**Background**
A rental firm lends liquid chromatographs to laboratories for a few weeks at a time. It needs a benchtop gantry autosampler: a robot that carries a glass syringe from microplates to the chromatograph's injection port. The units travel often, meet untrained users, and are refitted between rentals by the firm's own technicians. It will take 400 a year.

**Goals**
- At least 500 samples in one unattended run, from 96-well ANSI/SLAS plates (127.76 x 85.48 mm, 14.4 or 44 mm high). Waiting plates stay covered.
- A needle field of at least 600 mm across, 200 mm deep and 220 mm high, crossed end to end in under 3 s.
- Pierce port seals with up to 15 N, and plate mats with up to 5 N without lifting the plate.
- Rinse the needle in two solvents between samples.
- Inject at up to 300 bar.
- 100,000 injections between overhauls.
- A stop key that halts all motion without software. The needle stays put when power fails.
- Sampling modules go on and off the frame with one hand tool. Play in the travelling axes is taken up without dismantling.

**Constraints**
- Bench space 1,050 mm wide and 750 mm deep including all motion, under a shelf at 750 mm. The power supply may stand elsewhere.
- At most 20 kg with empty bottles.
- No tipping at 10 degrees (IEC 61010-1).
- 230 V, 120 W, IEC C14 inlet.
- Syringe: barrel 7.8 mm, scale 60 mm, 22 gauge needle 51 mm long, up to 50 g.
- 1/16 inch tubing; isolated start and ready signals to the chromatograph.
- Splashes of methanol and acetonitrile.
- Factory cost of at most 4,500 euros, tooling included.

---

**Six plates, kept covered**

500 samples on 96-well plates need 5.2 plates, so I plan for six. Two open rows of three would take 383 x 171 mm and fit the needle field, but every waiting plate would stand uncovered. I put two plates in each of three drawers, in a closed stack 156 mm wide. The drawer pitch is 62.5 mm. The top drawer has 47.5 mm above its nests, so a 44 mm plate passes there too.

A motor for each drawer would add three drives. Instead the robot pulls the drawers itself: a magnet on the needle guide docks on a steel stud in each front, and Y draws the drawer out by 216 mm. At the lowest drawer the magnet docks 2 mm above Z's lower stop.

**One beam and an overhanging arm**

A portal with a second beam in front would carry the head at both ends. It would also need a second profile with rods and rollers, and would stand where users load plates. I take one beam at the rear and let the arm overhang.

The worst case is full reach. The head (about 22 N) sits 0.36 m ahead of the X rods and the arm (about 13 N) 0.14 m: 9.7 N m. The rods are 45 mm apart with three rollers on each, so a roller takes 9700 / 45 / 3 = 72 N along its axis. It acts at the groove, about 8 mm off the roller's centre, and so tilts the ball bearing with 0.6 N m. Whether the roller is rated for that, with preload added, has to be settled with its maker. Piercing pushes the head up and relieves it.

The beam is a 90 x 90 mm profile, 796 mm long. Less the 92 mm belt anchor and two 10 mm buffers, that leaves 684 mm of travel.

**Guides that a technician can reset**

Profile rails on X and Y would be stiffer, but cost more over these lengths. I use U-groove rollers on hardened 6 mm rods. The rods are bonded into 6.2 mm extruded seats, so the seats need no machining; gauge bars hold each pair parallel while the epoxy cures.

Four of the six X rollers sit on eccentric studs with 0.5 mm of throw. Each stud is turned by a slot and locked by a nut, both from behind the carriage, with the gantry in place. Two of the four Y rollers have eccentrics as well, but a key reaches those only with the carriage out of the beam.

Z is short and stands close to the needle, so there a 12 mm profile rail earns its price. Its length is stroke plus block: 253 + 45 = 298 mm.

**Force at the belts**

All three axes use GT2 belts on 20-tooth pulleys, 40 mm a turn and 6.37 mm in radius.
- X moves about 4.2 kg. A peak of 25 N needs 0.16 N m; the motor holds 0.42. Full travel at 300 mm/s takes 684 / 300 = 2.3 s, plus short ramps.
- Y needs the same 0.16 N m at its peak. Its shorter motor holds 0.22 and sits at the arm's rear end, where it adds almost nothing to the overhang.
- Z needs 15 N to pierce, up to 3 N against the guide's cord and up to 2 N of imbalance, so 0.13 N m of 0.22.

**A needle that neither buckles nor sinks**

A free 22 gauge needle, 0.72 mm outside and 0.4 mm inside, buckles at π²EI/4L² = 2.2 N over 51 mm. That rules out a bare needle. A sprung guide holds the tip in a 1.5 mm bore. With 50 mm free above the bore and the tip held sideways, the limit rises to 20.2 EI/L² = 19 N. An elastic cord of up to about 3 N also presses the guide on the plate while the needle is drawn out.

A brake would hold the slide without power, but it adds mass and a lead at the head. A spring balancer pulls 5.7 to 8.5 N against the slide's 7.2 N. The difference of up to 1.5 N lies under the motor's detent of about 2 N.

**Quick syringe change**

The syringe lies in a holder that sits on four pins and two magnets. A quarter-turn latch keeps the barrel in. A Tr5 x 2 lead screw drives the plunger, and only acetal touches the slide there.

**Injection and washing**

I buy the six-port valve, rated for 345 bar. A 14:1 geared stepper, rated for 1 N m, turns it by 60 degrees between hard stops. The valve's own turning torque isn't known yet and has to be compared with that.

Two aspirator bottles feed the wash wells by gravity through solenoid valves, so there is no pump. The spouts lie 22 mm above the rims of the wells' liners, so a bottle runs down to its spout. The wash block, standpipes, valves, liners and gaskets are PP, 316 steel, PTFE, glass and FFKM.

Stack, wash station and valve drive hang under the beam on clamps. One M4 screw wedges two 60 degree hooks on the beam's bevelled lips.

**Profiles instead of moulds**

At 400 a year, a mould for a housing of this size would weigh on every unit. Extrusion dies are far cheaper, and one section can carry rod seats, screw channels, T-slots and board slots. Beam, posts, arm, head cover, terminal and supply cases are therefore 6063 profiles, which ask for a constant section and end plates. Panels and the bottle tray are laser-cut 5052 sheet. End caps, slide, drawers and holders are milled from 6061, with pocket corners rounded for the cutter. Plain bearings and drawer runners are acetal. Motors, belts, rail, rollers, balancer, valve, syringe, converter and display are bought.

**Cables and the stop key**

A seven-core flat cable rolls at a radius of 11 mm in troughs in beam and arm. It is rated for ten million cycles at 8 mm. It feeds a board in the arm, so few cores have to move. A twelve-core cable goes on to the slide.

The supply gives 36 V from a 150 W converter, which 120 W loads to 80 percent. The stop key has its own core and clears a flip-flop that shuts down all five motor drivers and the guide's lock solenoid. START is a relay contact, and READY comes in through an optocoupler.

**Building and servicing it**

Carriage and arm are built on the bench, where the Y rollers are set. They slide into the beam from its right end; then the X rollers are set and the belt is tensioned. Board, end caps and legs follow, then the head with rail, balancer, slide and cover. The modules are clamped on last. In the valve drive the valve is clamped first, so that its shaft centres the rigid coupling before the motor plate is tightened.

**Check against the brief**

- 500 samples, covered plates: met, 576. Drawers shut with a gap of about 1 mm; they are not sealed.
- Needle field: met, 684 x 240 x 253 mm.
- Crossing: met by calculation, about 2.4 s.
- Piercing: 15 N against 19 N of buckling load; to be tested. The cord's stretch falls from 62 to 15 mm as the guide drops, and is about 20 mm just when the needle leaves the mat, so it then holds a plate with about 3 x 20 / 62 = 1 N: missed at 5 N. Each nest needs a catch that holds its plate against 5 N; how it grips skirts of different heights has to be worked out.
- Two solvents: met; the gravity flow is to be tested.
- 300 bar: the valve and its tube nuts are rated for 345, and the capillaries to pump and column are steel, for plastic ones could burst; to be tested.
- 100,000 injections: about four Z strokes each make 400,000, and the balancer is rated for a million. Rollers, lead nut and seals are to be tested.
- Stop key: provided in hardware for the motors and the guide's lock solenoid, to be tested. With the solenoid left on, software could still let the guide drop. A guide that has just been freed still runs down, by at most 47 mm.
- Needle at power failure: missed. A 50 g syringe can add 0.5 N, which uses up the detent, and while the guide stands on a plate its cord can push the slide up with 3 N against 2. Z needs a power-off brake after all, set by the stop key too; its place has to be worked out.
- One tool for modules: met, with a 3 mm key; the stack has two screws. The valve's tube nuts have knurled heads and are tightened by hand, for hexagon ones would need a spanner as well.
- Play without dismantling: met on X, missed on Y and on Z, whose rail can't be adjusted. Y needs eccentrics that are turned and locked from above, through a hole in the arm's roof behind its board; to be worked out. Will the buyer take a preloaded Z carriage, exchanged when worn?
- Space: met. Width is 934 mm with the terminal hung on the beam's end, depth 654 mm over both ends of Y, height 648 mm.
- Mass: about 10 kg of robot and 7 kg of accessories, 17 kg; to be weighed.
- Tipping at 10 degrees: met by estimate, to be tested. The worst case is full bottles, which stand far back, and the arm at its rear stop. On feet that end 12 mm behind the beam I estimate that the robot would tip at about 6 degrees. The centre of gravity lies below 400 mm, so at most 400 x (tan 10° - tan 6°) = 28 mm would be lacking. The feet therefore reach 40 mm further back and end 52 mm behind the beam.
- 230 V, C14 inlet, syringe, 1/16 inch tubes and isolated signals: met. 120 W: to be tested.
- Solvent splashes: met at the window by glass, for acetonitrile attacks acrylic. The glass is chemically toughened, for the track takes only 2 mm, and is drilled before that. An acetal knob and a PTFE washer under its screw keep metal off it. Whether the felt strips hold up its 54 g, twice the weight of acrylic, is to be tested. Elsewhere not met: acetonitrile also attacks the plugs' ABS hoods, which must become metal ones, and the paint has to be tried with both solvents.
- Frequent travel: not shown. Without power only friction and detent hold X and Y, so they need transport locks, still to be worked out.
- Untrained users: not shown. The arm moves in the open, and the needle stands bare by about 42 mm while the guide is locked up; guarding has to be settled by a risk assessment.
- Cost: not costed; parts, labour and tooling have to be priced for 400 a year. Extruded profiles, bonded rods, robot-pulled drawers and gravity washing serve it.

Two more weak spots: the terminal blocks the lowest drawer when it lies in front, as drawn, so during a run it hangs on its rod in the end cap. The front row of an open drawer also drops by about 2 mm under needle and guide, groove play included, so depths are taught in that row too, with the guide standing on the plate.

The model below still lacks the plate catches, the Z brake, the transport locks, the metal plug hoods and the Y eccentrics that are reached from above. They, the risk assessment and the buyer's answer on Z hold up its release.

design.py (build123d, millimetres) builds the pieces and their assembly, and ends with product, the parts list, where each made piece names the folder of its shop programs. Its other words: bodies: what moves as one, the first standing still; joins: how the copies of a body hold; joints: a tree, each at 0 in the pose drawn; stops: copies that meet at the end of a range; couples: gears, screws, belts and cables; springs: their two ends; cables: drawn only; order: each copy with the way it comes from, and how far; show: about six seconds of the product at work; beside: lies by the product; yearly: how many are made in a year; spec: the ratings, loads, sizes and flows of such a product; drives: what moves each axis; tools: tool points with their payload. Part 1 of 5:

FILE: design.py
"""Gantry autosampler for liquid chromatography: an XYZ syringe robot with drawer stack, wash station, injection valve, terminal and supply."""
import math
from functools import cache

from build123d import *


UP, DOWN, LEFT, RIGHT, FRONT, BACK = (0, 0, 1), (0, 0, -1), (-1, 0, 0), (1, 0, 0), (0, -1, 0), (0, 1, 0)
PITCH = {2: 0.4, 2.5: 0.45, 3: 0.5, 4: 0.7, 5: 0.8, 6: 1, 10: 1}  # ISO metric; M10 is fine
CORE = {2: 1.6, 2.5: 2.05, 3: 2.5, 4: 3.3, 5: 4.2, 6: 5, 10: 9}
CLEAR = {2: 2.4, 2.5: 2.9, 3: 3.4, 4: 4.5, 5: 5.5, 6: 6.6}
SUNK = 2.24  # ISO 10642: head diameter over thread diameter
RIB_PITCH, RIB_WIDTH, RIB_DEPTH = 3.2, 1.8, 0.5  # the fluting of the outer profiles; the posts have a pitch of 4
BOARD_T = 1.6

# Axes: where they stand as drawn, and how far they go from there
HEAD_X, HEAD_Y, HEAD_Z, SLIDE_Z = -334, -116, 204, 88
X_RANGE, Y_RANGE, Z_RANGE, PLUNGER_RANGE = (-8, 676), (-127, 113), (-23, 230), (-12, 48)
GUIDE_STROKE, GUIDE_LIFT, LOCK_STROKE, LATCH_TURN = 47, 0.5, 3.5, 90  # the guide can lift off its lock pin
VALVE_TURN, DRAWER_STROKE, WINDOW_STROKE = 60, 216, 195

# Belt drives: GT2, 6 wide, on 20 teeth
BELT_PITCH, BELT_W, PULLEY_TEETH, BELT_GRIP, BELT_T = 2, 6, 20, 0.65, 1.4
PULLEY_R = PULLEY_TEETH * BELT_PITCH / (2 * math.pi)
BELT_BACK = PULLEY_R + 0.38
PULLEY_OFF = 12  # motor flange to the belt's middle
NEMA17, NEMA17_HOLES, NEMA11, NEMA11_HOLES = 42.3, 31, 28, 23
ANCHOR_L, ANCHOR_T, ANCHOR_BELT, ANCHOR_SCREWS = 28, 8, 7.5, (-9, 9)
GRIP_SCREWS, GRIP_OFF = (-4, 4), 4.8
X_TAKE_UP, Y_TAKE_UP = 6, 4  # travel in the slots that tension the belts
# Roller guides
ROD_D, ROLLER_D, ROLLER_W, ROLLER_OFF, ROLLER_LIFT, THROW, ROLLER_SUNK = 6, 18, 8, 10.5, 4, 0.5, 2.8
ROD_SEAT, ROD_LEAD_IN = 6.2, 0.5  # a rod slides into its extruded seat, and adhesive fills the gap
SPIGOT, WASHER_T = 3, 1
JOURNAL_D, JOURNAL_L, JOURNAL_PLAY, STUD_L, STUD_SLOT = 9, 7.5, 0.03, 17, 1.6  # the X rollers' eccentric studs
STUD_M, STUD_NUT_AF, STUD_NUT_H, STUD_FLANGE_D, STUD_FLANGE_T = 6, 10, 6, 14.2, 1.1  # DIN 6923: the nut's flange spans the journal's hole
BUFFER, BUMPER, SWITCH_T = 10, 3, 4
# Flat cables with their clips and troughs: AWG 28, high-flex, 0.05 strands, rated for ten million cycles at a radius of 8
CORE_D, XY_CORES, Z_CORES, CLIP_L, CLIP_T = 0.8, 7, 12, 12, 2
X_LANE, Y_LANE, Z_LANE = 72, 11, -28.4  # the y or x in which each one runs
TROUGH_W, TROUGH_D, TROUGH_WALL, TROUGH_LIP = 27.5, 10, 1, 1.5

# Beam: origin amid its lower front edge
BEAM_Z, BEAM_L, BEAM, CAP_T, BEAM_WALL = 218, 796, 90, 16, 2.5
BAND = (22, 37)  # the smooth band on the front
GROOVES = (17, 41)  # T-slots underneath for legs and module clamps
GROOVE_W, LIP_T, LIP_EDGE, DOVETAIL = 6, 2, 0.8, 60  # above its edge a lip is bevelled for the clamps' hooks
SHELF, WEB, ROOF = (30, 32.5), (50.5, 54.5), 84
BEAM_PORTS = [(6, 84.5), (44.5, 84.5), (6, 35), (62, 34)]
X_ROD_Y, X_ROD_Z = 83, (37, 82)
X_BELT_Y, X_BELT_Z, X_PULLEY, X_IDLER = WEB[0] + PULLEY_OFF, sum(X_ROD_Z) / 2, 374, -376
X_BUFFER, X_HOME = (73.5, 71), (-366, 73)
X_TROUGH, X_TROUGH_Y = (-366, 350), 66.7  # it stands on the shelf, open to the rear
STOW, STOW_D, STOW_L = (15, 18), 14, 100  # socket and rod that carry the terminal
PANEL_Y, PANEL_T = 88.5, 1.5
PANEL_SCREWS = [(x, z) for x in (-380, -205, -30, 190, 380) for z in (4.2, 29.5)]
MAIN_BOARD, MAIN_BOARD_AT = (368, 56), (146, 59, 12)  # its soldered leads stay 1.7 above the grooves' ribs
BAY_MOUTH, BOARD_LEDGE = (8, 26.7), (30.5, 33.5)
BOARD_BLOCKS, BOARD_BLOCK = (-30, 190, 320), 10
BOARD_BLOCK_Y = PANEL_Y - BOARD_BLOCK / 2
SOCKET_Z = MAIN_BOARD_AT[2] + BOARD_T + 6.3
SHELL_E, SHELL_A, SHELL_HD = (25, 9.12), (33.3, 9.12), (25, 10.89)  # D-sub shells: between the screws, and from the flange to the board's holes
DSUBS = {"interface": (2, *SHELL_A), "terminal": (42, *SHELL_E), "valve": (82, *SHELL_A), "wash": (122, *SHELL_HD), "serial": (158, *SHELL_E)}  # no two have the same shell and gender
POWER_X, POWER_PEG, LAMP_X = 296, 5, 272

# Legs and module clamps
LEG_X, POST, POST_H = (-346, 353), (30, 58), 209
FOOT_Y, FOOT_T, PAD_T, PADS = (-186, 142), 8, 1, (-179, 137)  # they reach far back, against tipping under full bottles
CLAMP_W, CLAMP_H, CLAMP_Y, JAW_W, JAW_H, CLAMP_SCREWS, JAW_SCREW_Z = 24, 16, (1, 61), 12, 13, (36, 54), -7
HOOK_W, HOOK_H, HOOK_SHIFT, JAW_POCKET = 5.6, 3, 1.5, 22
MODULE_TOP = BEAM_Z - CLAMP_H

# Cross carriage: the beam's y and z, about its own middle
CARRIAGE_Y, CARRIAGE_Z, CARRIAGE_W, DECK_W, DECK_FRONT, CARRIAGE_FOOT = (91, 99), (92, 100), 92, 60, 6, 39
X_ROLLERS = [(x, z) for z in (X_ROD_Z[0] + ROLLER_OFF, X_ROD_Z[1] - ROLLER_OFF) for x in (-36, 0, 36)]
Y_ROD_X, Y_ROD_Z = 29, 6
Y_ROLLERS = [(s * (Y_ROD_X - ROLLER_OFF), y) for s in (-1, 1) for y in (16, 84.5)]
ON_STUDS, ON_ECCENTRICS, ON_SPACERS = (1, 3, 4, 5), (6, 7), (0, 2, 8, 9)  # of the X rollers and then the Y rollers
Y_ANCHOR, STOP_POST_X, STOP_POST_Y, STOP_POST_H = 45, -14, (27, 35), 28
X_ANCHOR_Z, X_ANCHOR_LEGS, CLAMP_T = X_BELT_Z + BELT_BACK, (-14, 14), 5
CARRIAGE_WAY, CARRIAGE_WAY_Z = (17, 5.5), 58.5
FINGER_X, FINGER_Z, FINGER_TIP, FINGER_SCREWS = (11, 25), (49, 55), -7, (14.5, 21.5)  # it leads the flat cable in the X trough
HORN_X, HORN_Y, HORN_H = 11.5, (21, 34), 27.5  # the Y anchor's horn leads it in the Y trough

# Arm: origin amid the lower edge of its front face
ARM_Z, ARM_W, ARM_H, ARM_L, NOSE_T, ARM_CAP_T, ARM_WALL = 320, 76, 57, 332, 8, 4, 3.4
ARM_END = NOSE_T + ARM_L
ARM_PORTS = [(x, z) for x in (-33, 33) for z in (14, 52)]
Y_BELT_Z, Y_PULLEY, Y_IDLER = BEAM_Z + CARRIAGE_Z[1] + ANCHOR_BELT - ARM_Z, 311, 19
TONGUE_X, TONGUE_Z, TONGUE_END = (-20, 6), (13.5, 21.5), 27
Y_TROUGH, Y_TROUGH_TOP, Y_TROUGH_WINDOWS = (8.5, 280), 27.5, [(22, 58), (192, 240)]  # on the right wall, open below; the windows give way to the board's plugs
Y_TROUGH_X, Y_LOOP_Z = ARM_W / 2 - ARM_WALL - TROUGH_W, Y_TROUGH_TOP - TROUGH_D / 2
BRACKET_T, BRACKET_W, BRACKET_FRONT, BRACKET_TOP = 2.5, 57, 281, 36
BRACKET_SCREWS = [(-24.5, 30), (24.5, 30)]
Y_BUMPER_Z = (17.5, 24)
NOSE_SCREWS, NOSE_PINS = [(-4, 7), (24, 7), (-4, 48)], [(-30, 24), (22, 46)]
WAY_X, WAY_Z, WAY_H = (-34, 10), 30.5, 6  # the head's leads pass under the arm board, plugs and all
ARM_BOARD, ARM_BOARD_Y, ARM_BOARD_Z, ARM_BOARD_SCREWS = (70, 180), 99, 34, [(15, 15), (25, 15)]
Y_HOME = (-14, 14)

# Head: origin amid the lower edge of its rear face
HEAD_W, HEAD_D, HEAD_H, HEAD_BEVEL, COVER_WALL, TOP_CAP_T, CHASSIS_T = 76, 64, 440, 7, 2, 4, 5
COVER_PORTS, TOP_CAP_SCREWS = [(-33, -55), (33, -55)], (-27, -17)
WINDOW_W, WINDOW_Z, WINDOW_R, PANE, PANE_Y, PANE_Z, KNOB_D = 44, (15, 217), 9, (50, 218, 2), -59.8, 8, 7
FELT_L, FELT_T, FELT_SQUEEZE = 30, 1.5, 0.5
KNOB_Z = WINDOW_Z[0] + KNOB_D / 2
RAIL_X, RAIL_Z, RAIL_L, RAIL_PITCH, RAIL_H, BLOCK_L, BLOCK_HOLES = -17, 192.5, 298, 25, 13, 45.4, 20  # profile rail, miniature 12 long
RAIL_SCREWS = [RAIL_Z + RAIL_PITCH * (k - 5.5) for k in range(12)]
Z_BUFFER_X, Z_BUFFER_H = RAIL_X + 9.5, 8  # the buffers meet the rail block beside its groove, and the motor shelf passes over them
Z_BELT_X, Z_BELT_Y, Z_PULLEY, Z_IDLER = 9, -(CHASSIS_T + RAIL_H - ANCHOR_BELT), 415, 21
Z_SPACER = -Z_BELT_Y + PULLEY_OFF - CHASSIS_T
SPRING_X, SPRING_Y, SPRING_PIN, SPRING_SLEEVE, SLEEVE_D = 28.2, -12, 190, 9, 5  # the balancer's cord ends high on the slide, and so stays above the drawers
REEL_W, REEL_D, REEL_OUT, REEL_Z, REEL_HOLES, REEL_TAP, REEL_CORD = 11, 37, 42.5, 373, 26, 5.6, 1
Z_HOME = (21, 349)  # it senses the belt anchor
CHANNEL_X, CHANNEL_TOP, CHANNEL_DEPTH = (2, 14), 385, 3  # for the leads of the Z motor and its switch

# Z slide: the head's x and y, z from its lower end
NEEDLE_Y, SLIDE_Y, SLIDE_H, SLIDE_W, SLIDE_NECK, SLIDE_STEP = -46, (-35, -30), 232, 66, 50, 75
FLANGE_Y, FLANGE_T, BOSS_Y, BOSS_Z, BLOCK_Z = (-41, -20), 2.5, -(CHASSIS_T + RAIL_H), 180, 205
SCREW_Y, SCREW_D, SCREW_LEAD, SLOT_W, SLOT_Z = -28.5, 5, 2, 14, (86, 174)
SHELF_T, SHELF_SCREWS = 4, [(-20, -26), (20, -26)]
GUIDE_X, GUIDE_Y, GUIDE_ROD_D, GUIDE_ROD_L = 18, -25, 3, 129
BEARING_Z, BEARING_H, BEARING_SCREWS, CORD_X, CORD_D = (16, 60), 8, (-11, 11), -28, 2
LUG_Z = BEARING_Z[1] + BEARING_H + GUIDE_STROKE
LOCK_X, LOCK_Z, LOCK_SCREWS, LOCK_TAB = -19.5, LUG_Z - 1.5, [(-4, -14), (4, -14)], 1.5
OPTION_SCREWS = [(-13, 128), (27.5, 108)]  # for the tube clips of an optional wash kit
MAGNET_D, MAGNET_Z, HOLDER_PINS, LIGHTENING = 10, (10, 72), [(-14, 83), (14, 83), (-11, 3), (11, 3)], [(-11, 31), (11, 31), (0, 41)]
SENSOR_Z, CONTACT, SENSOR_WAY = 53, (1.5, 81), (16, 166)
SLIDE_BOARD, SLIDE_BOARD_Z, SLIDE_BOARD_SCREWS, SLIDE_BOARD_LIFT = (56, 48), 206, [(-18, 187), (10, 225)], 3
HOLDER_W, HOLDER_H, HOLDER_T, SADDLE_Y, FLANGE_Z, LATCH = 38, 87, 3, -47, 74, (-12.5, 38)
BARREL_D, BARREL_FOOT, NEEDLE_L, BORE_D, BUTTON_Z = 7.8, 2, 51, 1.5, 91.5  # 100 microlitre syringe, 60 mm scale, 22 gauge needle
DRIVE_Z, DRIVE_H, DRIVE_ARM, GRIP_H = 90, 22, 7, 16  # the drive block with the syringe empty
DRIVE_BACK, DRIVE_NECK, NECK_R, KEEPER_T, KEEPER_Z, NUT_L = -22, 13.2, 1.6, 2.5, 7, 8
DRIVE_W, DRIVE_PLAY, PAD_FRAME, DRIVE_PAD_T = 19, 0.1, 2.5, 1.5  # only acetal touches the slide: a pad in front and the keeper behind
PAD_GAP = 0.8  # between the pad's tongue and the lead screw
RING_D, RING_T = 10, 3
PULL_MAGNET_D, PULL_MAGNET_T, PULL_MAGNET_Y, PULL_MAGNET_Z = 12, 5, -18.5, 7
GUIDE_T, GUIDE_FOOT, GUIDE_BORE, FUNNEL_D, FUNNEL_Z = 5, 8, 1.5, 5.5, -4.2
ROD_BOSS_D, ROD_BOSS_H, SADDLE_BEVEL = 7, 3, (5, 3.5)
LATCH_PIN_R = 5.3

# Drawer stack: origin amid the shell's lower front edge
STACK_X, STACK_Y, STACK_W, STACK_D, STACK_H, STACK_T, STACK_TOP_T = -10, -22, 156, 296, 189, 1.5, 4
STACK_CLAMPS, STACK_TOP_SCREWS, STACK_BACK_SCREWS = (-49, 49), (20, 148, 276), (45, 170)
DRAWER_PITCH, DRAWER_Z, DRAWER_T, DRAWER_W, DRAWER_L, FRONT_T, FRONT_H = 62.5, 13.5, 5, 144.4, 294, 4, 61.5
STUDS = ((-63.5, 13), (59, 10))  # place and diameter
STUD_T, NESTS, PLATE = 4, (55, 144), (127.76, 85.48, 14.4)  # ANSI/SLAS microplate
NEST_Z, FRONT_Z = -1, 1.5 - DRAWER_Z
RUNNER_L, RUNNER_W, RUNNER_Y, RUNNER_SCREWS, RUNNER_TAP_Z = 270, 8, 137, (-115, 115), 6
CATCH = (64.8, RUNNER_Y + RUNNER_SCREWS[0] + 4.7 + DRAWER_STROKE)  # it meets the tip of the runner's front screw

# Valve drive: origin on the valve's axis in the front face
VALVE_AT, VALVE_W, VALVE_Z, VALVE_L, VALVE_WALL, VALVE_PLATE_T = (277, -15, 140), 86, (-23, 62), 100, 2.5, 8
VALVE_POSTS, VALVE_POST_L, VALVE_MOTOR_T = [(x, z) for x in (-25, 25) for z in (-13, 43)], 30, 4
VALVE_TOP_SCREWS, VALVE_SIDE_Z, VALVE_PINS, VALVE_PIN_L = (-31, 31), 50, [(-26, 29), (26, 29)], 48
COLLAR_D, COLLAR_L, COLLAR_SCREWS, NECK_D, PORT_Y, VALVE_D = 30, 14, (-11.5, 11.5), 12.7, -36, 30
COUPLING_Y, LEVER_Y, STOP_R, GEARHEAD_R = (9, 36), 32, 13, 14
STOP_ANGLE = VALVE_TURN / 2 + math.degrees(math.asin(3 / STOP_R))
VALVE_GLAND, TUBE_NUT_H = (-25, 15), 12

# Wash station: the beam's y, z from the top of its arm
WASH_X, WASH_Z, WASH_POST, WASH_ARM_W, WASH_ARM_T, WASH_ARM_Y, WASH_SEAT = 196, 125, (12, -2, 60), 25, 12, (-108, 285), -7
WASH_W, WASH_Y, WASH_BLOCK_Z, WELLS, WASTE_Y, WASH_SCREWS = 31, (-197, -92), (-23, -1), (-117, -143), -161, (-99, -179)
LID_W, LID_H, LID_FRONT, SEPTUM_D, SEPTUM_T = 24, 4, -191, 15, 1.5
SHOE_Y, SHOE_H, SHOE_BEVEL = (-26, 78), 6, 20
STANDPIPE_L, STANDPIPE_IN, WASH_PLATE_T, WASH_TOP = 35, 13, 2, WASH_BLOCK_Z[1] + LID_H
CHAMBER_D, CHAMBER_H, GASKET_T, GASKET_SEAT, NIPPLE = 12, 6, 1.8, 1.5, 14.5
BOTTLE_X, BOTTLES, BOTTLE_D, BOTTLE_H, TRAY_T, TRAY_SCREWS = 28, (152, 246), 86, 176, 2, (194, 204)  # GL45, 500 ml
SPOUT_D, SPOUT_L, SPOUT_Z = 8, 18, 18  # the bottles drain from the side

# Terminal: origin amid its back
TERMINAL_AT, TERMINAL, TERMINAL_SIDE_T, FACE_Z, FACE_T = (-7, -232, 0), (106, 190, 32), 3, 28.5, 1.5
TERMINAL_PORTS = [(y, z) for y in (-90, 90) for z in (5, 23.8)]
DISPLAY, DISPLAY_Y, DIAL_Y, DIAL_D, DIAL_H, KEY = 69, 43, -48, 43, 10, (18, 14)
KEYS = [(-30, -12), (-10, -12), (10, -12), (30, -12), (-35, -37), (35, -37)]
TERMINAL_BOARD, TERMINAL_BOARD_Y, TERMINAL_LIFT = (90, 84), -41, 12
DIAL_GRIP = 6.5
ROD_NUT_Z = 10
TERMINAL_RIBS = (-76, -6)  # pillars under the board carry the face on two ribs of the case's floor
PILLAR_M, PILLAR_PITCH, PILLAR_L, PILLAR_STUD, PILLAR_AF, PILLAR_DEPTH = 3, 0.5, 12, 6, 5.5, 6
TERMINAL_POSTS = [(x, y) for x in (-39, 39) for y in TERMINAL_RIBS]
TERMINAL_BOARD_TOP = FACE_Z + FACE_T - TERMINAL_LIFT
TERMINAL_RIB_H, KEY_TAIL_Y = TERMINAL_BOARD_TOP - BOARD_T - PILLAR_L, -24

# Power supply: origin amid its underside
SUPPLY_AT, SUPPLY_TURN, SUPPLY, SUPPLY_END_T, SUPPLY_WALL, SUPPLY_FOOT = (-158, -225), 12, (130, 216, 66), 2, 2, 3
SUPPLY_PORTS = [(x, z) for x in (-60.8, 60.8) for z in (4.2, 61.6)]
INLET, INLET_CUT, OUTLETS, OUTLET_D, SUPPLY_LAMP = (0, 33), (47.5, 27.5), [(-16, 24), (18, 24)], 13, (-52, 24)
INLET_TABS = {"L": (11, 7), "N": (11, -7), "PE": (15, 0), "L in": (-10, 5), "N in": (-10, -5), "L out": (-18, 5), "N out": (-18, -5)}  # L lies behind the fuse; in and out are the switch's two poles
EARTH, PLATE_EARTH = (40, -82), (40, 16)  # earth studs of the case and of the inlet's plate
CONVERTER, CONVERTER_Y = (97, 159, 30), 10
CONVERTER_SCREWS = [(x, CONVERTER_Y + y) for x in (-38.5, 38.5) for y in (-58.5, 58.5)]
SUPPLY_FEET = [(x, y) for x in (-50, 50) for y in (-90, 90)]

# Plugs on the boards, in their module's coordinates, and the way that the lead leaves
SOCKETS = {"x ribbon": (330, 67, RIGHT), "x motor": (330, 45, RIGHT), "x home": (-38, 50, LEFT),
           "arm ribbon": (21, 189, BACK), "y motor": (-4, 189, BACK), "y home": (-22, 189, BACK), "z ribbon": (-19, 40, FRONT), "z motor": (23.6, 44, FRONT), "z home": (0, 40, FRONT),
           "slide ribbon": (-11, 206, BACK), "plunger motor": (16, 212, BACK), "lock": (-8, 182, FRONT), "hall": (5, 182, FRONT), "contact": (19, 182, FRONT),
           "terminal lead": (-15, 1, BACK), "display": (16, 1, BACK), "keys": (0, -22, FRONT)}
UNDERNEATH = ("z ribbon", "z motor", "z home")  # these are plugged from below, through the open arm


# Features that many pieces share

ON_FLOOR = (Align.CENTER, Align.CENTER, Align.MIN)
FROM_TOP = (Align.CENTER, Align.CENTER, Align.MAX)


def at(place, way=UP, across=None):
    """A place whose z points along way."""
    return Location(Plane(place, x_dir=across, z_dir=way))


def about(size, middle=0):
    return (middle - size / 2, middle + size / 2)


def square(pitch, u=0, v=0):
    return [(a, b) for a in about(pitch, u) for b in about(pitch, v)]


def polar(radius, angle):
    return radius * math.cos(math.radians(angle)), radius * math.sin(math.radians(angle))


def block(xs, ys, zs, r=0, axis=Axis.Z, mode=Mode.ADD):
    """A box between those limits, its edges along axis rounded by r."""
    with BuildPart(mode=Mode.PRIVATE) as box:
        with Locations((sum(xs) / 2, sum(ys) / 2, sum(zs) / 2)):
            Box(abs(xs[1] - xs[0]), abs(ys[1] - ys[0]), abs(zs[1] - zs[0]))
        if r:
            fillet(box.edges().filter_by(axis), r)
    add(box.part, mode=mode)


def pocket(xs, ys, zs, r=0, axis=Axis.Z):
    block(xs, ys, zs, r, axis, Mode.SUBTRACT)


def boss(d, places, way, length):
    with Locations(*[at(p, way) for p in places]):
        Cylinder(d / 2, length, align=ON_FLOOR)


def drill(d, places, way, depth):
    """Holes in a face that looks along way."""
    with Locations(*[at(p, way) for p in places]):
        Cylinder(d / 2, depth, align=FROM_TOP, mode=Mode.SUBTRACT)


def tap(d, places, way, depth):
    """Blind threads, drilled two pitches deeper."""
    drill(d, places, way, depth)
    drill(CORE[d], places, way, depth + 2 * PITCH[d])


def sink(d, places, way, depth):
    """Clearance holes with the countersink for an ISO 10642 head."""
    drill(CLEAR[d], places, way, depth)
    with Locations(*[at(p, way) for p in places]):
        Cone(d / 2, SUNK * d / 2, (SUNK - 1) * d / 2, align=FROM_TOP, mode=Mode.SUBTRACT)


def counterbore(d, head, sunk, places, way, depth):
    drill(d, places, way, depth)
    drill(head, places, way, sunk)


def slot(d, travel, places, way, along, depth):
    """Slots in a face that looks along way."""
    for place in places:
        with BuildSketch(Plane(place, x_dir=along, z_dir=way), mode=Mode.PRIVATE) as shape:
            SlotCenterToCenter(travel, d)
        extrude(shape.sketch, amount=-depth, mode=Mode.SUBTRACT)


def outline(*corners, mode=Mode.ADD):
    """A polygon in the open sketch; a third number rounds that corner."""
    with BuildSketch(mode=Mode.PRIVATE) as shape:
        Polygon(*[c[:2] for c in corners], align=None)
        for u, v, r in (c for c in corners if len(c) == 3):
            fillet(shape.vertices().sort_by_distance((u, v, 0))[0], r)
    add(shape.sketch, mode=mode)


def strip(us, vs, mode=Mode.ADD):
    with Locations((sum(us) / 2, sum(vs) / 2)):
        Rectangle(abs(us[1] - us[0]), abs(vs[1] - vs[0]), mode=mode)


def fluting(start, end, pitch=RIB_PITCH):
    """The corners of a row of flutes on an outline that runs anticlockwise."""
    a, run = Vector(start), Vector(end) - Vector(start)
    count, along = int(run.length / pitch + 0.01), run.normalized()
    inward, first = Vector(-along.Y, along.X) * RIB_DEPTH, (run.length - (count - 1) * pitch) / 2
    spots = [a + along * (first + k * pitch + s * RIB_WIDTH / 2) + inward * (s == 0) for k in range(count) for s in (-1, 0, 1)]
    return [(p.X, p.Y) for p in spots]


def screw_port(d, place, opening):
    """A screw channel of an extrusion, open toward that angle."""
    with Locations(Location(place, opening)):
        Circle(d / 2 + 1.8)
        Circle(CORE[d] / 2, mode=Mode.SUBTRACT)
        Polygon((0, 0), (d / 2 + 1.9, -0.45 * d - 0.4), (d / 2 + 1.9, 0.45 * d + 0.4), align=None, mode=Mode.SUBTRACT)


def turned(*corners):
    """A body of revolution about z from corners (radius, z)."""
    with BuildSketch(Plane.XZ, mode=Mode.PRIVATE) as half:
        outline(*corners)
    revolve(half.sketch.faces(), Axis.Z)


def channel(plane, us, low, highs, t):
    """The section of sheet folded to a U with an inner radius of t."""
    with BuildSketch(plane, mode=Mode.PRIVATE) as section:
        outline((us[0], highs[0]), (us[0], low, 2 * t), (us[1], low, 2 * t), (us[1], highs[1]),
                (us[1] - t, highs[1]), (us[1] - t, low + t, t), (us[0] + t, low + t, t), (us[0] + t, highs[0]))
    return section.sketch


# Beam, legs and clamps

def bevel(z):
    """From a groove's middle to its lip's bevel, at that height."""
    return GROOVE_W / 2 + (z - LIP_EDGE) / math.tan(math.radians(DOVETAIL))


def beam_section():
    holder = X_ROD_Y - 4.5
    with BuildSketch(Plane.YZ) as section:
        outline((2, 0), (PANEL_Y, 0), (PANEL_Y, X_ROD_Z[0] + 1), (holder, X_ROD_Z[0] + 1), (holder, SHELF[1]), (WEB[1], SHELF[1]),
                (WEB[1], ROOF), (holder, ROOF), (holder, X_ROD_Z[1] - 1), (BEAM, X_ROD_Z[1] - 1), (BEAM, BEAM - 2), (BEAM - 2, BEAM),
                *fluting((BEAM - 4, BEAM), (5, BEAM)), (3, BEAM), (0, BEAM - 3), *fluting((0, BEAM - 4), (0, BAND[1])), *fluting((0, BAND[0]), (0, 2.5)), (0, 2))
        strip((BEAM_WALL, WEB[0]), (SHELF[1], BEAM - BEAM_WALL), Mode.SUBTRACT)  # motor chamber
        strip((BEAM_WALL, 27.5), (BEAM_WALL, SHELF[0]), Mode.SUBTRACT)
        strip((BOARD_LEDGE[0], PANEL_Y - 6), (BEAM_WALL, SHELF[0]), Mode.SUBTRACT)  # board bay
        strip((PANEL_Y - 6, BEAM), BAY_MOUTH, Mode.SUBTRACT)
        strip(BOARD_LEDGE, (BEAM_WALL, MAIN_BOARD_AT[2]))  # slot for the board's edge
        strip(BOARD_LEDGE, (MAIN_BOARD_AT[2] + BOARD_T + 0.3, MAIN_BOARD_AT[2] + BOARD_T + 2.3))
        strip((BEAM_PORTS[3][0], X_TROUGH_Y), (SHELF[1], SHELF[1] + 2))  # shoulder for the trough
        for y in GROOVES:
            strip(about(15, y), (0, 8.5))
            rear = [(GROOVE_W / 2, 0), (GROOVE_W / 2, LIP_EDGE), (bevel(LIP_T), LIP_T), (5.5, LIP_T), (5.5, 6.5)]
            outline(*[(y + u, z) for u, z in rear], *[(y - u, z) for u, z in reversed(rear)], mode=Mode.SUBTRACT)
        for (y, z), wall in ((BEAM_PORTS[0], BEAM - BEAM_WALL), (BEAM_PORTS[2], SHELF[1])):
            strip((BEAM_WALL, y), (z, wall))
        for place, opening in zip(BEAM_PORTS, (-45, -90, 45, 90)):
            screw_port(4, place, opening)
        with Locations(*[(X_ROD_Y, z) for z in X_ROD_Z]):
            Circle(ROD_SEAT / 2, mode=Mode.SUBTRACT)
    return section.sketch


def make_beam():
    with BuildPart() as beam:
        extrude(beam_section(), amount=BEAM_L / 2, both=True)
        for side, way in ((-1, LEFT), (1, RIGHT)):
            drill(4, [(side * BEAM_L / 2, y, z) for y, z in BEAM_PORTS], way, 12)
        web = WEB[1] - WEB[0]
        drill(22.5, [(X_PULLEY, WEB[1], X_BELT_Z)], BACK, web)
        pocket((X_PULLEY, BEAM_L / 2), WEB, about(22.5, X_BELT_Z))  # the motor slides in from the end
        sink(3, [(x, WEB[1], z) for x, z in square(NEMA17_HOLES, X_PULLEY, X_BELT_Z)], BACK, web)
        slot(5.3, X_TAKE_UP, [(X_IDLER, WEB[1], X_BELT_Z)], BACK, RIGHT, web)
        drill(3, [(X_HOME[0], WEB[1], X_HOME[1])], BACK, web)
        drill(3, [(x, PANEL_Y, z) for x, z in PANEL_SCREWS], BACK, 6)
    return beam.part


def end_cap(side):
    """side: 1 for the right end, -1 for the left; the face on the beam is x = 0."""
    out, inward = ((side, 0, 0), (-side, 0, 0))
    with BuildPart() as cap:
        with BuildSketch(Plane.YZ):
            outline((2, 0), (BEAM - 2, 0), (BEAM, 2), (BEAM, BEAM - 2), (BEAM - 2, BEAM), (3, BEAM), (0, BEAM - 3), (0, 2))
        extrude(amount=side * CAP_T)
        chamfer(cap.faces().sort_by(Axis((0, 0, 0), out))[-1].edges(), 0.8)
        with BuildSketch(Plane.YZ):  # cables pass round the ends of the beam's walls in this pocket
            outline((27, 12, 4.5), (83, 12, 4.5), (83, 62, 4.5), (64, 62, 2), (64, 78, 4.5), (13, 78, 4.5), (13, 41, 4.5), (27, 41, 2))
            with Locations(BEAM_PORTS[3]):
                Circle(6, mode=Mode.SUBTRACT)
        extrude(amount=side * (CAP_T - 4), mode=Mode.SUBTRACT)
        counterbore(CLEAR[4], 7.5, 4.5, [(side * CAP_T, y, z) for y, z in BEAM_PORTS], out, CAP_T)
        tap(4, [(0, *X_BUFFER)], inward, 7)
        drill(STOW_D + 0.2, [(side * CAP_T, *STOW)], out, CAP_T)
        drill(4, [(side * CAP_T / 2, STOW[0], 0)], DOWN, STOW[1])
    return cap.part


def make_right_cap():
    return end_cap(1)


def make_left_cap():
    return end_cap(-1)


def make_terminal_rod():
    r = STOW_D / 2
    with BuildPart() as rod:
        turned((0, 0), (r - 0.5, 0), (r, 0.5), (r, STOW_L - 0.5), (r - 0.5, STOW_L), (0, STOW_L))
        tap(5, [(0, 0, STOW_L)], UP, 12)
    return rod.part


def guide_rod(length):
    with BuildPart() as rod:
        Cylinder(ROD_D / 2, length)
        chamfer(rod.edges().filter_by(GeomType.CIRCLE), ROD_LEAD_IN)
    return rod.part


def make_x_rod():
    return guide_rod(BEAM_L - 1)


def make_y_rod():
    return guide_rod(ARM_L - 1)


def trough_section():
    """Its back lies on y = 0. A flat cable rolls between the two flanges, and the lips keep it in."""
    t = TROUGH_WALL
    with BuildSketch() as section:
        outline((0, 0, 0.5), (TROUGH_W, 0, 0.5), (TROUGH_W, TROUGH_D, 0.5), (0, TROUGH_D, 0.5))
        strip((t, TROUGH_W - t), (t, TROUGH_D - t), Mode.SUBTRACT)
        strip((t + TROUGH_LIP, TROUGH_W - t - TROUGH_LIP), (t, TROUGH_D), Mode.SUBTRACT)
    return section.sketch


def make_x_trough():
    with BuildPart() as trough:
        extrude(trough_section(), amount=X_TROUGH[1] - X_TROUGH[0], dir=UP)
    return trough.part


TROUGH_WINDOWS = [(about(TROUGH_W - 6, TROUGH_W / 2), (start - Y_TROUGH[0], end - Y_TROUGH[0])) for start, end in Y_TROUGH_WINDOWS]


def make_y_trough():
    with BuildPart() as trough:
        extrude(trough_section(), amount=Y_TROUGH[1] - Y_TROUGH[0], dir=UP)
        for across, along in TROUGH_WINDOWS:
            pocket(across, (0, TROUGH_WALL), along, 4, Axis.Y)
    return trough.part


def make_rear_panel():
    with BuildPart() as panel:
        block(about(BEAM_L - 1), (0, PANEL_T), (0.5, 33), 1.5, Axis.Y)
        drill(CLEAR[3], [(x, PANEL_T, z) for x, z in PANEL_SCREWS], BACK, PANEL_T)
        drill(CLEAR[3], [(x, PANEL_T, SOCKET_Z) for x in BOARD_BLOCKS], BACK, PANEL_T)
        for x, screws, _ in DSUBS.values():  # D-sub cut-outs
            pocket(about(screws - 6, x), (0, PANEL_T), about(11, SOCKET_Z), 2, Axis.Y)
            drill(3, [(u, PANEL_T, SOCKET_Z) for u in about(screws, x)], BACK, PANEL_T)
        pocket(about(14, POWER_X), (0, PANEL_T), about(13, SOCKET_Z - 1), 1, Axis.Y)
        drill(3.4, [(LAMP_X, PANEL_T, SOCKET_Z - 4)], BACK, PANEL_T)
    return panel.part


def make_board_block():
    with BuildPart() as mount:
        Box(BOARD_BLOCK, BOARD_BLOCK, BOARD_BLOCK, align=ON_FLOOR)
        drill(3, [(2, 0, 0)], DOWN, BOARD_BLOCK)
        drill(3, [(-2, BOARD_BLOCK / 2, SOCKET_Z - MAIN_BOARD_AT[2] - BOARD_T)], BACK, BOARD_BLOCK)
    return mount.part


def bare_board(size, holes):
    with BuildPart() as board:
        Box(*size, BOARD_T, align=ON_FLOOR)
        drill(3.2, [(x, y, BOARD_T) for x, y in holes], UP, BOARD_T)
    return board.part


MAIN_BOARD_HOLES = [(x + 4 - MAIN_BOARD_AT[0], BOARD_BLOCK_Y - MAIN_BOARD_AT[1]) for x in BOARD_BLOCKS]
ARM_BOARD_HOLES = [(x, y - ARM_BOARD_Y) for x, y in ARM_BOARD_SCREWS]
SLIDE_BOARD_HOLES = [(x, z - SLIDE_BOARD_Z) for x, z in SLIDE_BOARD_SCREWS]
TERMINAL_BOARD_HOLES = [(x, y - TERMINAL_BOARD_Y) for x, y in TERMINAL_POSTS]


def make_control_board():
    x0, rear = MAIN_BOARD_AT[0], PANEL_Y - MAIN_BOARD_AT[1]
    with BuildPart() as board:
        add(bare_board(MAIN_BOARD, MAIN_BOARD_HOLES + [(u - x0, rear - back) for x, screws, back in DSUBS.values() for u in about(screws, x)]))
        drill(3, [(POWER_X - x0, rear - POWER_PEG, BOARD_T)], UP, BOARD_T)
    return board.part


def make_arm_board():
    return bare_board(ARM_BOARD, ARM_BOARD_HOLES)


def make_slide_board():
    return bare_board(SLIDE_BOARD, SLIDE_BOARD_HOLES)


def make_terminal_board():
    with BuildPart() as board:
        add(bare_board(TERMINAL_BOARD, TERMINAL_BOARD_HOLES))
        with BuildSketch(), Locations(*[(0, y) for y in about(11.2, DIAL_Y - TERMINAL_BOARD_Y)]):  # for the lugs of an EC11 encoder
            SlotOverall(2.8, 1.5)
        extrude(amount=BOARD_T, mode=Mode.SUBTRACT)
    return board.part


def post_section():
    w, d = POST[0] / 2, POST[1]
    with BuildSketch() as section:
        outline((4 - w, 0), *fluting((4 - w, 0), (w - 4, 0), 4), (w - 4, 0), (w, 4), *fluting((w, 5), (w, d - 5), 4), (w, d - 4), (w - 4, d),
                *fluting((w - 4, d), (4 - w, d), 4), (4 - w, d), (-w, d - 4), *fluting((-w, d - 5), (-w, 5), 4), (-w, 4))
        outline((5 - w, 2.2), (w - 5, 2.2), (w - 2.2, 5), (w - 2.2, d - 5), (w - 5, d - 2.2), (5 - w, d - 2.2), (2.2 - w, d - 5), (2.2 - w, 5), mode=Mode.SUBTRACT)
        for y in GROOVES:  # webs with the ways for the tie rods
            strip((1 - w, w - 1), about(2, y))
            with Locations((0, y)):
                Circle(4.2)
                Circle(2.2, mode=Mode.SUBTRACT)
    return section.sketch


def make_post():
    with BuildPart() as post:
        extrude(post_section(), amount=POST_H)
    return post.part


def make_foot():
    with BuildPart() as foot:
        block(about(POST[0]), FOOT_Y, (0, FOOT_T), 3)
        chamfer(foot.faces().sort_by(Axis.Z)[-1].edges(), 0.6)
        counterbore(CLEAR[4], 13, 4.5, [(0, y, 0) for y in GROOVES], DOWN, FOOT_T)
    return foot.part


def make_module_clamp():
    root, tip = GROOVES[1] - bevel(0), GROOVES[1] - bevel(HOOK_H)
    with BuildPart() as clamp:
        with BuildSketch(Plane.YZ):  # the jaw's screw wedges both hooks on the bevelled lips, and so draws the clamp up to the beam
            outline((CLAMP_Y[0], -CLAMP_H), (CLAMP_Y[1], -CLAMP_H), (CLAMP_Y[1], 0), (tip + HOOK_W, 0), (tip + HOOK_W, HOOK_H), (tip, HOOK_H), (root, 0), (CLAMP_Y[0], 0))
        extrude(amount=CLAMP_W / 2, both=True)
        pocket(about(JAW_W + 0.4), (-5, JAW_POCKET), (-JAW_H, 0), 2.2)
        tap(4, [(0, JAW_POCKET, JAW_SCREW_Z)], FRONT, 8.5)
        tap(4, [(0, y, -CLAMP_H) for y in CLAMP_SCREWS], DOWN, 11)
    return clamp.part


def jaw_section():
    root, tip = GROOVES[0] + bevel(0), GROOVES[0] + bevel(HOOK_H)
    with BuildSketch(Plane.YZ) as section:
        outline((2, -JAW_H), (root, -JAW_H), (root, 0), (tip, HOOK_H), (tip - HOOK_W, HOOK_H), (tip - HOOK_W, 0), (2, 0))
    return section.sketch


def make_clamp_jaw():
    with BuildPart() as jaw:
        extrude(jaw_section(), amount=JAW_W / 2, both=True)
        counterbore(CLEAR[4], 7.5, 6, [(0, 2, JAW_SCREW_Z)], FRONT, GROOVES[0] + 1)
    return jaw.part


# Cross carriage

def carriage_section():
    (y0, y1), (z0, z1) = CARRIAGE_Y, CARRIAGE_Z
    with BuildSketch(Plane.YZ) as section:
        outline((y0, CARRIAGE_FOOT), (y1, CARRIAGE_FOOT), (y1, z1, 2), (DECK_FRONT, z1), (DECK_FRONT, z0), (y0, z0, 0.8))
    return section.sketch


def make_carriage():
    rear, under, top = CARRIAGE_Y[1], CARRIAGE_Z[0], CARRIAGE_Z[1]
    with BuildPart() as carriage:
        extrude(carriage_section(), amount=CARRIAGE_W / 2, both=True)
        for side in (-1, 1):
            pocket((side * DECK_W / 2, side * CARRIAGE_W), (0, rear), (80, top))
        seats = [(Vector(x, rear, z), Vector(BACK), Vector(RIGHT)) for x, z in X_ROLLERS] + [(Vector(x, y, under), Vector(DOWN), Vector(FRONT)) for x, y in Y_ROLLERS]
        for place, way, _ in (seats[k] for k in ON_SPACERS):
            counterbore(5.1, 11, ROLLER_SUNK, [place], way, 8)
        for place, way, throw in (seats[k] for k in ON_STUDS):
            drill(JOURNAL_D, [place + throw * THROW], way, 8)
        for place, way, throw in (seats[k] for k in ON_ECCENTRICS):  # a floor stays under the spigot, for the screw's head to bear on
            counterbore(6.2, 11, ROLLER_SUNK, [place + throw * THROW], way, 8)
            drill(8.1, [place + throw * THROW - way * 8], -way, SPIGOT + 0.2)
        sink(3, [(x, rear, X_ANCHOR_Z + ANCHOR_T / 2) for x in X_ANCHOR_LEGS], BACK, 8)
        sink(3, [(BELT_BACK + ANCHOR_T / 2, Y_ANCHOR + y, under) for y in ANCHOR_SCREWS], DOWN, 8)
        sink(4, [(STOP_POST_X, sum(STOP_POST_Y) / 2, under)], DOWN, 8)
        drill(CLEAR[3], [(x, rear, sum(FINGER_Z) / 2) for x in FINGER_SCREWS], BACK, 8)
        pocket(about(CARRIAGE_WAY[0], Y_LANE), CARRIAGE_Y, about(CARRIAGE_WAY[1], CARRIAGE_WAY_Z), 2.2, Axis.Y)  # way for the flat cable and its plug
    return carriage.part


def make_eccentric():
    with BuildPart() as eccentric:
        with BuildSketch():
            RegularPolygon(5, 6, major_radius=False)
        extrude(amount=ROLLER_LIFT - 1)
        turned((0, -SPIGOT), (3.7, -SPIGOT), (4, 0.3 - SPIGOT), (4, ROLLER_LIFT), (0, ROLLER_LIFT))
        drill(5.1, [(THROW, 0, ROLLER_LIFT)], UP, ROLLER_LIFT + SPIGOT)
    return eccentric.part


def make_eccentric_stud():
    """It is turned by its slot and locked by its nut behind the carriage, with the rollers on their rods."""
    r, core = (JOURNAL_D - JOURNAL_PLAY) / 2, 2.3
    with BuildPart() as stud:
        turned((0, -STUD_L), (core, -STUD_L), (3, 0.7 - STUD_L), (3, -JOURNAL_L - 2), (core, -JOURNAL_L - 2), (core, -JOURNAL_L), (r - 0.4, -JOURNAL_L), (r, 0.4 - JOURNAL_L),
               (r, 0), (6, 0), (6, ROLLER_LIFT - 1), (4, ROLLER_LIFT - 1), (4, ROLLER_LIFT), (0, ROLLER_LIFT))
        pocket(about(JOURNAL_D), about(STUD_SLOT), (-STUD_L, STUD_SLOT - STUD_L))
        tap(5, [(THROW, 0, ROLLER_LIFT)], UP, 7.5)
    return stud.part


def make_cable_finger():
    (near, far), (left, right), root, t = about(5, X_LANE), FINGER_X, CARRIAGE_Y[0], FINGER_Z[1] - FINGER_Z[0]
    with BuildPart() as finger:
        with BuildSketch():  # its stem passes between two rollers
            outline((FINGER_TIP, near, 1), (right, near, 2), (right, root), (left, root), (left, far, 3.5), (FINGER_TIP, far, 1))
        extrude(amount=t)
        tap(3, [(x, root, t / 2) for x in FINGER_SCREWS], BACK, 9)
    return finger.part


def make_x_anchor():
    inner, outer = about(ANCHOR_T, X_ANCHOR_LEGS[1])
    with BuildPart() as anchor:
        with BuildSketch():  # its wings meet the buffers, its front edge passes over the home switch, its legs straddle a roller
            right = [(outer, X_BELT_Y - 3.2), (outer, 69.5, 3.5), (CARRIAGE_W / 2, 69.5), (CARRIAGE_W / 2, 74.5), (outer, 74.5, 3.5), (outer, CARRIAGE_Y[0]), (inner, CARRIAGE_Y[0]), (inner, 75.6, 3.5)]
            outline(*right, *[(-x, *rest) for x, *rest in reversed(right)])
        extrude(amount=ANCHOR_T)
        drill(CLEAR[2.5], [(x, X_BELT_Y + GRIP_OFF, ANCHOR_T) for x in GRIP_SCREWS], UP, ANCHOR_T)
        tap(3, [(x, CARRIAGE_Y[0], ANCHOR_T / 2) for x in X_ANCHOR_LEGS], BACK, 9)
    return anchor.part


def make_belt_anchor():
    """The belt's back lies on y = 0; it stands on z = 0."""
    with BuildPart() as anchor:
        block(about(ANCHOR_L), (-ANCHOR_T, 0), (0, ANCHOR_BELT + 4.5))
        drill(CLEAR[2.5], [(x, -ANCHOR_T, ANCHOR_BELT - GRIP_OFF) for x in GRIP_SCREWS], FRONT, ANCHOR_T)
        drill(3, [(x, -ANCHOR_T / 2, 0) for x in ANCHOR_SCREWS], DOWN, ANCHOR_BELT + 4.5)
    return anchor.part


def make_y_anchor():
    """It lies as the belt anchor does."""
    (front, rear), high = (y - Y_ANCHOR for y in HORN_Y), ANCHOR_BELT + 4.5
    with BuildPart() as anchor:
        with BuildSketch(Plane.XZ):  # the horn leans out over a roller
            outline((front + 5, 0), (ANCHOR_L / 2, 0), (ANCHOR_L / 2, high), (rear, high, 3.2), (rear, HORN_H), (front, HORN_H), (front, high + 7), (front + 5, high + 2, 3.2))
        extrude(amount=ANCHOR_T)
        pocket((front, ANCHOR_L / 2), (BELT_BACK - HORN_X, 0), (high, HORN_H))
        drill(CLEAR[2.5], [(x, -ANCHOR_T, ANCHOR_BELT - GRIP_OFF) for x in GRIP_SCREWS], FRONT, ANCHOR_T)
        tap(3, [(x, -ANCHOR_T / 2, 0) for x in ANCHOR_SCREWS], DOWN, 9)
    return anchor.part


def make_belt_clamp():
    """Its heel lies on the anchor at z = 0, and its jaw takes six teeth of each end of the belt."""
    with BuildPart() as clamp:
        block(about(ANCHOR_L - 1), (-3.5, ANCHOR_BELT - 0.2), (0, CLAMP_T))
        pocket(about(ANCHOR_L), (-3.5, 3.2), (0, BELT_GRIP))
        for k in range(-6, 7):
            pocket(about(1.55, k * BELT_PITCH), (-5, 3.2), (0, BELT_T), 0.76)
        drill(2.5, [(x, GRIP_OFF, 0) for x in GRIP_SCREWS], DOWN, CLAMP_T)
    return clamp.part


def make_stop_post():
    with BuildPart() as post:
        block(about(8), about(STOP_POST_Y[1] - STOP_POST_Y[0]), (0, STOP_POST_H))
        tap(4, [(0, 0, 0)], DOWN, 9.5)
    return post.part


# Arm

def arm_corners(flutes):
    w = ARM_W / 2
    row = fluting if flutes else lambda start, end: []
    return [(2 - w, 0), (w - 2, 0), (w, 2), *row((w, 3), (w, ARM_H - 4)), (w, ARM_H - 3), (w - 3, ARM_H), *row((w - 4, ARM_H), (4 - w, ARM_H)),
            (3 - w, ARM_H), (-w, ARM_H - 3), *row((-w, ARM_H - 4), (-w, 3)), (-w, 2)]

def arm_section():
    inner, holder = ARM_W / 2 - ARM_WALL, Y_ROD_X - 1
    with BuildSketch(Plane.XZ) as section:
        outline(*arm_corners(True))
        right = [(holder, -1), (holder, Y_ROD_Z + 5), (inner, Y_ROD_Z + 5), (inner, ARM_H - ARM_WALL - 2), (inner - 2, ARM_H - ARM_WALL)]
        outline(*right, *[(-x, z) for x, z in reversed(right)], mode=Mode.SUBTRACT)  # open underneath
        for side in (-1, 1):
            strip((side * (inner - 1.5), side * inner), (ARM_BOARD_Z - 2, ARM_BOARD_Z + BOARD_T + 2))
            strip((0, side * (ARM_BOARD[0] / 2 + 0.3)), (ARM_BOARD_Z - 0.2, ARM_BOARD_Z + BOARD_T + 0.3), Mode.SUBTRACT)  # slot for the board
            strip((side * ARM_PORTS[0][0], -side * inner), (Y_ROD_Z + 5, ARM_PORTS[0][1]))
            with Locations((side * Y_ROD_X, Y_ROD_Z)):
                Circle(ROD_SEAT / 2, mode=Mode.SUBTRACT)
        for place, opening in zip(ARM_PORTS, (30, -45, 150, -135)):
            screw_port(3, place, opening)
    return section.sketch


def make_arm():
    with BuildPart() as arm:
        extrude(arm_section(), amount=ARM_L, dir=BACK)
        for y, way in ((0, FRONT), (ARM_L, BACK)):
            drill(3, [(x, y, z) for x, z in ARM_PORTS], way, 10)
    return arm.part


def make_arm_cap():
    with BuildPart() as cap:
        with BuildSketch(Plane.XZ):
            outline(*arm_corners(False))
        extrude(amount=ARM_CAP_T, dir=BACK)
        sink(3, [(x, ARM_CAP_T, z) for x, z in ARM_PORTS + BRACKET_SCREWS], BACK, ARM_CAP_T)
    return cap.part


def make_arm_nose():
    with BuildPart() as nose:
        with BuildSketch(Plane.XZ):
            outline(*arm_corners(False))
        extrude(amount=NOSE_T, dir=BACK)
        block(TONGUE_X, (NOSE_T, TONGUE_END), TONGUE_Z)  # tongue for the idler
        block((11, 29), (NOSE_T, 20), (Y_TROUGH_TOP + 0.5, ARM_BOARD_Z))  # ledge for the board
        sink(3, [(x, 0, z) for x, z in ARM_PORTS], FRONT, NOSE_T)
        drill(4, [(x, 0, z) for x, z in NOSE_SCREWS], FRONT, NOSE_T)
        drill(3, [(x, 0, z) for x, z in NOSE_PINS], FRONT, NOSE_T)
        pocket(WAY_X, (0, NOSE_T), about(WAY_H, WAY_Z), 2.6, Axis.Y)
        drill(5, [(0, Y_IDLER, TONGUE_Z[1])], UP, 8)
        drill(3, [(*Y_HOME, TONGUE_Z[1])], UP, 8)
        drill(3, [(x, y, ARM_BOARD_Z) for x, y in ARM_BOARD_SCREWS], UP, 7)
    return nose.part


def make_motor_bracket():
    seat, middle = Y_BELT_Z + PULLEY_OFF, (BRACKET_FRONT + ARM_END) / 2
    with BuildPart() as bracket:
        extrude(channel(Plane.YZ, (BRACKET_FRONT, ARM_END), seat - BRACKET_T, (BRACKET_TOP, BRACKET_TOP), BRACKET_T), amount=BRACKET_W / 2, both=True)
        slot(22.5, Y_TAKE_UP, [(0, middle, seat)], UP, BACK, BRACKET_T)
        slot(CLEAR[3], Y_TAKE_UP, [(x, y, seat) for x, y in square(NEMA17_HOLES, 0, middle)], UP, BACK, BRACKET_T)
        drill(CLEAR[3], [(x, ARM_END, z) for x, z in BRACKET_SCREWS], BACK, BRACKET_T)
    return bracket.part


# Head

def head_corners(flutes):
    w, b = HEAD_W / 2, HEAD_BEVEL
    row = fluting if flutes else lambda start, end: []
    return [(b - w, -HEAD_D), *row((b + 1 - w, -HEAD_D), (w - b - 1, -HEAD_D)), (w - b, -HEAD_D), (w, b - HEAD_D), *row((w, b + 1 - HEAD_D), (w, -32)), *row((w, -20), (w, -3)), (w, -2),
            (w - 2, -0.3), (2 - w, -0.3), (-w, -2), *row((-w, -3), (-w, -20)), *row((-w, -32), (-w, b + 1 - HEAD_D)), (-w, b - HEAD_D)]


def cover_section():
    inner, front, track = HEAD_W / 2 - COVER_WALL, COVER_WALL - HEAD_D, PANE[0] / 2 + FELT_T - FELT_SQUEEZE
    with BuildSketch() as section:
        outline(*head_corners(True))
        right = [(track, front), (track, PANE_Y + 0.2), (track - 2.5, PANE_Y + 0.2), (track - 2.5, PANE_Y + 1.7), (track + 1.8, PANE_Y + 1.7), (track + 1.8, front),  # the window's track
                 (inner - 6, front), (inner, front + 6), (inner, -6.8), (inner - 2, -6.8), (inner - 2, -CHASSIS_T - 0.2), (inner, -CHASSIS_T - 0.2), (inner, -1.8), (inner - 2.7, -1.8), (inner - 2.7, 1)]  # groove for the chassis
        outline(*right, *[(-x, y) for x, y in reversed(right)], mode=Mode.SUBTRACT)
        for place, opening in zip(COVER_PORTS, (45, 135)):
            screw_port(3, place, opening)
    return section.sketch


def make_head_cover():
    with BuildPart() as cover:
        extrude(cover_section(), amount=HEAD_H)
        pocket(about(WINDOW_W), (-HEAD_D, COVER_WALL - HEAD_D), WINDOW_Z, WINDOW_R, Axis.Y)
        drill(3, [(x, y, HEAD_H) for x, y in COVER_PORTS], UP, 10)
    return cover.part


def make_top_cap():
    with BuildPart() as cap:
        with BuildSketch():
            outline(*head_corners(False))
        extrude(amount=TOP_CAP_T)
        chamfer(cap.faces().sort_by(Axis.Z)[-1].edges(), 0.6)
        block((TOP_CAP_SCREWS[0] - 5, TOP_CAP_SCREWS[1] + 5), (-CHASSIS_T - 8, -CHASSIS_T), (-9, 0))  # lug for the chassis
        drill(3, [(x, -CHASSIS_T, -5) for x in TOP_CAP_SCREWS], BACK, 8)
        sink(3, [(x, y, TOP_CAP_T) for x, y in COVER_PORTS], UP, TOP_CAP_T)
    return cap.part


def make_window():
    with BuildPart() as pane:
        block(about(PANE[0]), (-PANE[2], 0), (0, PANE[1]), 2, Axis.Y)
        drill(CLEAR[2.5], [(0, 0, KNOB_Z - PANE_Z)], BACK, PANE[2])
    return pane.part


def make_window_knob():
    r = KNOB_D / 2
    with BuildPart() as knob:
        turned((0, 0), (r, 0), (r, 7), (r - 1, 8), (0, 8))
        tap(2.5, [(0, 0, 0)], DOWN, 5)
    return knob.part


Z_BUFFERS = [SLIDE_Z - HEAD_Z + BLOCK_Z + end + side * (BLOCK_L + BUFFER) / 2 for end, side in zip(Z_RANGE, (-1, 1))]
NOSE_Z = ARM_Z - HEAD_Z


def make_chassis():
    w, face, way = HEAD_W / 2 - COVER_WALL - 0.3, -CHASSIS_T, about(WAY_H, NOSE_Z + WAY_Z)
    with BuildPart() as chassis:
        with BuildSketch():
            outline((-w, face), (w, face), (w, -2), (w - 2.7, -2), (w - 2.7, 0), (2.7 - w, 0), (2.7 - w, -2), (-w, -2))
        extrude(amount=HEAD_H)
        drill(3, [(RAIL_X, face, z) for z in RAIL_SCREWS] + [(Z_HOME[0], face, Z_HOME[1])], FRONT, CHASSIS_T)
        drill(4, [(Z_BUFFER_X, face, z) for z in Z_BUFFERS], FRONT, CHASSIS_T)
        drill(5, [(Z_BELT_X, face, Z_IDLER)], FRONT, CHASSIS_T)
        sink(4, [(x, face, NOSE_Z + z) for x, z in NOSE_SCREWS], FRONT, CHASSIS_T)
        drill(3.1, [(x, face, NOSE_Z + z) for x, z in NOSE_PINS], FRONT, CHASSIS_T)
        pocket((-w - 5, RAIL_X - 6.2), (face, 0), way, 1.6, Axis.Y)  # the Z ribbon is laid in from the edge
        pocket((RAIL_X + 8, WAY_X[1]), (face, 0), way, 1.6, Axis.Y)
        pocket(CHANNEL_X, (face, face + CHANNEL_DEPTH), (way[0] - 4, CHANNEL_TOP), 5, Axis.Y)
        for x, z in square(NEMA17_HOLES, Z_BELT_X, Z_PULLEY):  # slots to tension the belt
            pocket(about(3.4, x), (face, 0), about(6.4, z), 1.65, Axis.Y)
            pocket(about(6, x), (-1.5, 0), about(9, z), 2.9, Axis.Y)
        for z in (75, 215, 275):
            pocket((-4, 22), (face, face + CHANNEL_DEPTH), about(50, z), 5, Axis.Y)
        sink(3, [(x, 0, HEAD_H - 5) for x in TOP_CAP_SCREWS] + [(SPRING_X, 0, z) for z in about(REEL_HOLES, REEL_Z)], BACK, CHASSIS_T)
    return chassis.part
